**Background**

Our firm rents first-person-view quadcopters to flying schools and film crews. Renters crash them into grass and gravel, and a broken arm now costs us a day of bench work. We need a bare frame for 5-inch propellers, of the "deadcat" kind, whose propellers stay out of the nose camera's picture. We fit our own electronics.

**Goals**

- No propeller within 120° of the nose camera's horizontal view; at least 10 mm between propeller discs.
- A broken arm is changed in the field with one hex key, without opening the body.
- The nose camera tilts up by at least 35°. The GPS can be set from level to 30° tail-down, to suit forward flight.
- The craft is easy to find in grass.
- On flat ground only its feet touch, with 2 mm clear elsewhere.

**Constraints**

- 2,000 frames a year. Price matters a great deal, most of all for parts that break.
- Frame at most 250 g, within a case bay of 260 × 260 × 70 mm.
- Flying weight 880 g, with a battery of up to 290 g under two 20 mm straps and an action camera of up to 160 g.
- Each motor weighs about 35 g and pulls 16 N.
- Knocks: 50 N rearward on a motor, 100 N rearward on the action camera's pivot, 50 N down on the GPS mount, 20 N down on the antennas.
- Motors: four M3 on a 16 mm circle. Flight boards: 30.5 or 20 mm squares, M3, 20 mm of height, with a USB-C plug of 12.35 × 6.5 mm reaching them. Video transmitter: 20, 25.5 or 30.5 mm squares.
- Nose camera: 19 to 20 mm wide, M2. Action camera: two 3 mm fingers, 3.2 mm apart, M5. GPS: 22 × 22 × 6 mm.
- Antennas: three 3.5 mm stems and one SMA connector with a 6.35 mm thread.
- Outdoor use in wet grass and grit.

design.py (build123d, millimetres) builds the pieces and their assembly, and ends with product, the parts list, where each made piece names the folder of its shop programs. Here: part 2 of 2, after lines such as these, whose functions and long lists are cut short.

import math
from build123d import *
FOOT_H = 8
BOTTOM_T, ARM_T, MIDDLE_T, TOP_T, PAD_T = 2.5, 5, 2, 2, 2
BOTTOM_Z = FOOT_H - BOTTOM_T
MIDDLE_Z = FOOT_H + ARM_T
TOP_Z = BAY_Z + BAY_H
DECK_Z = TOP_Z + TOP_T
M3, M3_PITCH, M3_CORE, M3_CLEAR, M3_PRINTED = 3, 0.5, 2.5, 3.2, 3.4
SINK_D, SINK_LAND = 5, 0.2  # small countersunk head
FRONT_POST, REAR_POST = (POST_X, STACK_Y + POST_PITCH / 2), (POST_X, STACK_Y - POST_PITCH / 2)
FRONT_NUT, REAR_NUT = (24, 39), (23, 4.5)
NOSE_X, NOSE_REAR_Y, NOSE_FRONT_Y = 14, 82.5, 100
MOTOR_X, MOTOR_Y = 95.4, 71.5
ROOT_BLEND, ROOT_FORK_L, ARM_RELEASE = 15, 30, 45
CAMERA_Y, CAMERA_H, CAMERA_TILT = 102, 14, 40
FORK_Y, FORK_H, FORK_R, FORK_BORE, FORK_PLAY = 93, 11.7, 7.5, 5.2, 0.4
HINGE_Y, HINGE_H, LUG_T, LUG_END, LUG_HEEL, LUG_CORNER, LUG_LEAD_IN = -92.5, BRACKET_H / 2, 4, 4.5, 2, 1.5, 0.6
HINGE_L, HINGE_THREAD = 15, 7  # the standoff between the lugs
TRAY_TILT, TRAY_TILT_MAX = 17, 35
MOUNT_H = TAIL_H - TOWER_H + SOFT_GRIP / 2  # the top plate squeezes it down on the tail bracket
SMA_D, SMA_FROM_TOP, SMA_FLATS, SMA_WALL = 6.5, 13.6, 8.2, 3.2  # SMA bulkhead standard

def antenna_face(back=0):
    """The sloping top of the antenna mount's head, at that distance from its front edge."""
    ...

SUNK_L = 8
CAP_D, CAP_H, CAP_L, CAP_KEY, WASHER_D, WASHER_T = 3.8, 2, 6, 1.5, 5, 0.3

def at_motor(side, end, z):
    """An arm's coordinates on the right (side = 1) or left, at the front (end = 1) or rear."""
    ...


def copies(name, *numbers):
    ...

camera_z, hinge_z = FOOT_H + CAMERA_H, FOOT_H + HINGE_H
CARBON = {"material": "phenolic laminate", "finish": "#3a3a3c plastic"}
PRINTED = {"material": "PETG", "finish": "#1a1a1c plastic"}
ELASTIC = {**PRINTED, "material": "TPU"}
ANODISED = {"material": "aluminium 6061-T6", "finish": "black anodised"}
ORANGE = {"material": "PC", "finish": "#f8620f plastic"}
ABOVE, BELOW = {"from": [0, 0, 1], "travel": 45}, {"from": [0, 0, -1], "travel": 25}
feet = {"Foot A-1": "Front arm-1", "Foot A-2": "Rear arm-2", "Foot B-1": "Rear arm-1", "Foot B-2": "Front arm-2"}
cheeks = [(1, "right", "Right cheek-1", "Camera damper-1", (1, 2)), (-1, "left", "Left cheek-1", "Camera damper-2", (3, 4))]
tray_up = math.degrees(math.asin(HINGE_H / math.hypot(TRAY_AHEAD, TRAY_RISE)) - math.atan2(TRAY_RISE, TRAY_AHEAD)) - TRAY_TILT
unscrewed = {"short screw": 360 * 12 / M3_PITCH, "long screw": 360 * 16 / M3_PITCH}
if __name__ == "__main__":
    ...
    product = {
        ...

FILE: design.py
        "pieces": {
            "Bottom plate": {"folder": "bottom_plate", **CARBON},
            "Middle plate": {"folder": "middle_plate", **CARBON},
            "Top plate": {"folder": "top_plate", **CARBON, "finish": "#4e4e51 plastic"},
            "Front arm": {"folder": "front_arm", **CARBON},
            "Rear arm": {"folder": "rear_arm", **CARBON},
            "Right cheek": {"folder": "right_cheek", **ANODISED},
            "Left cheek": {"folder": "left_cheek", **ANODISED},
            "Middle standoff": {"folder": "middle_standoff", **ANODISED},
            "Tail standoff": {"folder": "tail_standoff", **ANODISED},
            "Hinge standoff": {"folder": "hinge_standoff", **ANODISED},
            "Right cover": {"folder": "right_cover", **ORANGE},
            "Left cover": {"folder": "left_cover", **ORANGE},
            "Camera damper": {"folder": "camera_damper", "material": "silicone", "finish": "#58585a plastic"},
            "Battery pad": {"folder": "battery_pad", "material": "silicone", "finish": "#262628 plastic"},
            "Foot A": {"folder": "foot_a", **ELASTIC},
            "Foot B": {"folder": "foot_b", **ELASTIC},
            "Front lip": {"folder": "front_lip", **ELASTIC},
            "Action camera mount": {"folder": "action_camera_mount", **ELASTIC},
            "Tail bracket": {"folder": "tail_bracket", **PRINTED},
            "GPS tray": {"folder": "gps_tray", **ELASTIC},
            "Antenna mount": {"folder": "antenna_mount", **ELASTIC},
            # The eight screws whose heads bear on plastic are driven to 0.15 N m only
            # All screws come with a locking patch on their threads, which is not drawn
            **{f"Screw M3x{length}": {"bought": f"ISO7380 M3x{length}", "finish": "chrome"} for length in (8, 10, 12, 16)},
            "Stack screw": {"bought": "ISO7380 M3x22", "finish": "blackened steel"},  # studs for the buyer's boards
            "Stack nut": {"bought": "ISO4032 M3", "finish": "blackened steel"},
            "Press nut": {"bought": "CLINCH M3"},  # the broaching kind for laminate, whose knurled shank is drawn plain
            "Fork nut": {"bought": "ISO4035 M5", "finish": "blackened steel"},
            "Camera screw": {"bought": f"ISO4762 M2x{CAP_L}", "finish": "blackened steel", "hosted": True},  # they go into the buyer's camera
            "Camera washer": {"bought": "ISO7089 M2", "finish": "blackened steel"},
            "Countersunk screw": {"bought": "countersunk hex socket screw M3x8, small head of 5", "material": "stainless steel 304", "finish": "chrome", "grams": 0.5,
                                  "threads": [{"male": True, "d": M3, "pitch": M3_PITCH, "from": [0, 0, (M3 - SINK_D) / 2], "to": [0, 0, SINK_LAND - SUNK_L]}]},
        },
        "bodies": {"frame": [], "GPS tray": ["GPS tray-1"],
                   **{f"{hand} camera screws": [*copies("Camera screw", *pair), *copies("Camera washer", *pair)] for _, hand, _, _, pair in cheeks},
                   "arm": ["Rear arm-1", "Foot B-1"], "short screw": ["Screw M3x12-3"], "long screw": ["Screw M3x16-3"]},
        "joins": [
            *([copy, "Middle plate-1", "press"] for copy in copies("Press nut", 1, 2, 3, 4)),
            *([foot, on, "snap"] for foot, on in feet.items()),
            *([insert, cheek, "press"] for _, _, cheek, insert, _ in cheeks),
            ["Fork nut-1", "Action camera mount-1", "press"],
            ["Battery pad-1", "Top plate-1", "glue"],  # the pad's own self-adhesive film
        ],
        # The kit has no drive: motors, boards and leads are the buyer's. Its joints are set by hand.
        # The fork's hinge, 0 to 45 degrees, is not listed: its moving half and its M5 screw come with the buyer's action camera.
        "joints": [
            {"name": "GPS tilt", "type": "hinge", "on": "frame", "moves": "GPS tray", "at": [0, HINGE_Y, hinge_z], "axis": [1, 0, 0],
             "range": [tray_up, TRAY_TILT_MAX - TRAY_TILT], "holds_by": ["GPS tray-1", "Tail bracket-1"]},
            # The screws tilt with the buyer's camera, which ties both sides into one hinge
            *({"name": f"camera tilt {hand}", "type": "hinge", "on": "frame", "moves": f"{hand} camera screws", "at": [side * NOSE_X, CAMERA_Y, camera_z], "axis": [1, 0, 0],
               "range": [0, CAMERA_TILT], "hosted": True, "holds_by": [f"Camera washer-{pair[0]}", insert]} for side, hand, _, insert, pair in cheeks),
            *({"name": name, "type": "screw", "on": "frame", "moves": name, "at": [*place, BOTTOM_Z], "axis": [0, 0, -1], "pitch": M3_PITCH,
               "range": [0, unscrewed[name]], "comes_out": True, "lifted": True} for name, place in (("short screw", REAR_NUT), ("long screw", REAR_POST))),
            {"name": "arm release", "type": "slide", "on": "frame", "moves": "arm", "at": [*REAR_POST, FOOT_H + ARM_T / 2],
             "axis": list(at_motor(1, -1, 0).x_axis.direction), "range": [0, ARM_RELEASE], "comes_out": True, "after": unscrewed},
        ],
        "stops": [
            *({"joint": "GPS tilt", "at": angle, "between": ["GPS tray-1", "Tail bracket-1"]} for angle in (tray_up, TRAY_TILT_MAX - TRAY_TILT)),
            *({"joint": f"camera tilt {hand}", "at": angle, "between": [f"Camera screw-{pair[0]}", insert]} for _, hand, _, insert, pair in cheeks for angle in (0, CAMERA_TILT)),
        ],
        "order": [
            {"put": ["Bottom plate-1"]},
            # The long screws stand on their heads as pilots for the arms and the middle plate; the stack screws then clock the arms by their forks
            {"put": copies("Screw M3x16", 1, 2, 3, 4), **BELOW},
            {"put": ["Front arm-1", "Rear arm-1"], **ABOVE},
            {"put": ["Front arm-2", "Rear arm-2"], **ABOVE},
            {"group": "clamp", "steps": [
                {"put": ["Middle plate-1"]},
                {"put": copies("Press nut", 1, 2, 3, 4), **ABOVE},
                {"put": copies("Stack screw", 1, 2, 3, 4), **BELOW},
                {"put": copies("Stack nut", 1, 2, 3, 4), **ABOVE},
            ]},
            {"put": ["@clamp"], **ABOVE},
            {"put": copies("Middle standoff", 1, 2, 3, 4), **ABOVE},
            {"put": copies("Screw M3x12", 1, 2, 3, 4), **BELOW},
            {"put": copies("Tail standoff", 1, 2), **ABOVE},
            {"put": copies("Screw M3x8", 1, 2), **BELOW},
            {"put": ["Front lip-1"], "from": [0, 1, 0], "travel": 20},
            *({"group": f"{hand} cheek", "steps": [
                {"put": [cheek]},
                {"put": [insert], "from": [-side, 0, 0], "travel": 10},
                {"put": copies("Camera washer", *pair), "from": [side, 0, 0], "travel": 10},
                {"put": copies("Camera screw", *pair), "from": [side, 0, 0], "travel": 15},
            ]} for side, hand, cheek, insert, pair in cheeks),
            {"put": ["@right cheek"], **ABOVE},
            {"put": ["@left cheek"], **ABOVE},
            {"put": copies("Screw M3x8", 3, 4, 5, 6), **BELOW},
            {"group": "GPS", "steps": [{"put": ["GPS tray-1"]}, {"put": ["Hinge standoff-1"], "from": [1, 0, 0], "travel": 25}]},
            {"group": "tail", "steps": [
                {"put": ["Tail bracket-1"]},
                {"put": ["@GPS"], **ABOVE},
                {"put": ["Screw M3x10-1"], "from": [1, 0, 0], "travel": 15},
                {"put": ["Screw M3x10-2"], "from": [-1, 0, 0], "travel": 15},
            ]},
            {"put": ["@tail"], **ABOVE},
            {"put": ["Antenna mount-1"], **ABOVE},
            {"put": ["Right cover-1", "Left cover-1"], **ABOVE},
            {"put": ["Top plate-1"], **ABOVE},
            {"put": copies("Countersunk screw", 1, 2, 3, 4, 5, 6), **ABOVE},
            {"group": "fork", "steps": [{"put": ["Action camera mount-1"]}, {"put": ["Fork nut-1"], "from": [1, 0, 0], "travel": 15}]},
            {"put": ["@fork"], **ABOVE},
            {"put": copies("Screw M3x10", 3, 4, 5, 6), **ABOVE},
            {"put": ["Battery pad-1"], **ABOVE},
            {"put": list(feet), **BELOW},
        ],
        "show": [
            {"move": {"camera tilt right": CAMERA_TILT, "camera tilt left": CAMERA_TILT, "GPS tilt": TRAY_TILT_MAX - TRAY_TILT}, "seconds": 1},
            {"move": {"camera tilt right": 0, "camera tilt left": 0, "GPS tilt": tray_up}, "seconds": 1.2},
            {"move": {"GPS tilt": 0, **unscrewed}, "seconds": 0.9},
            {"move": {"arm release": ARM_RELEASE}, "seconds": 1.2},
            {"move": {"arm release": 0}, "seconds": 1.2},
            {"move": dict.fromkeys(unscrewed, 0), "seconds": 0.7},
        ],
        # Each motor pulls 16 N at full throttle: 880 g rise at 7.4 g, with a battery of 290 g and an action camera of 160 g
        "carries": [{"on": ["Battery pad-1"], "newtons": 21}, {"on": ["Action camera mount-1"], "newtons": 12}],
        "spec": {
            "grams": 221,
            "size": [223, None, None],
            "mates": [["Front arm-1", "PCD 16"], ["Rear arm-1", "PCD 16"], ["Middle plate-1", "holes 30.5"], ["Middle plate-1", "holes 20"], ["Bottom plate-1", "holes 30.5"]],
            "loads": [
                # Full thrust, and a knock on the motor from ahead
                *({"on": on, "newtons": newtons, "way": way, "at": [side * MOTOR_X, end * MOTOR_Y, MIDDLE_Z]}
                  for on, side, end in (("Front arm-1", 1, 1), ("Rear arm-2", -1, -1)) for newtons, way in ((16, [0, 0, 1]), (50, [0, -1, 0]))),
                {"on": "Action camera mount-1", "newtons": 100, "way": [0, -1, 0], "at": [0, FORK_Y, DECK_Z + FORK_H]},
                {"on": "Antenna mount-1", "newtons": 20, "way": [0, 0, -1], "at": list(antenna_face(SMA_FROM_TOP).origin + Vector(0, 0, TOP_Z - MOUNT_H))},
                {"on": "Tail bracket-1", "newtons": 50, "way": [0, 0, -1], "at": [HINGE_L / 2, HINGE_Y, hinge_z]},
            ],
        },
    }
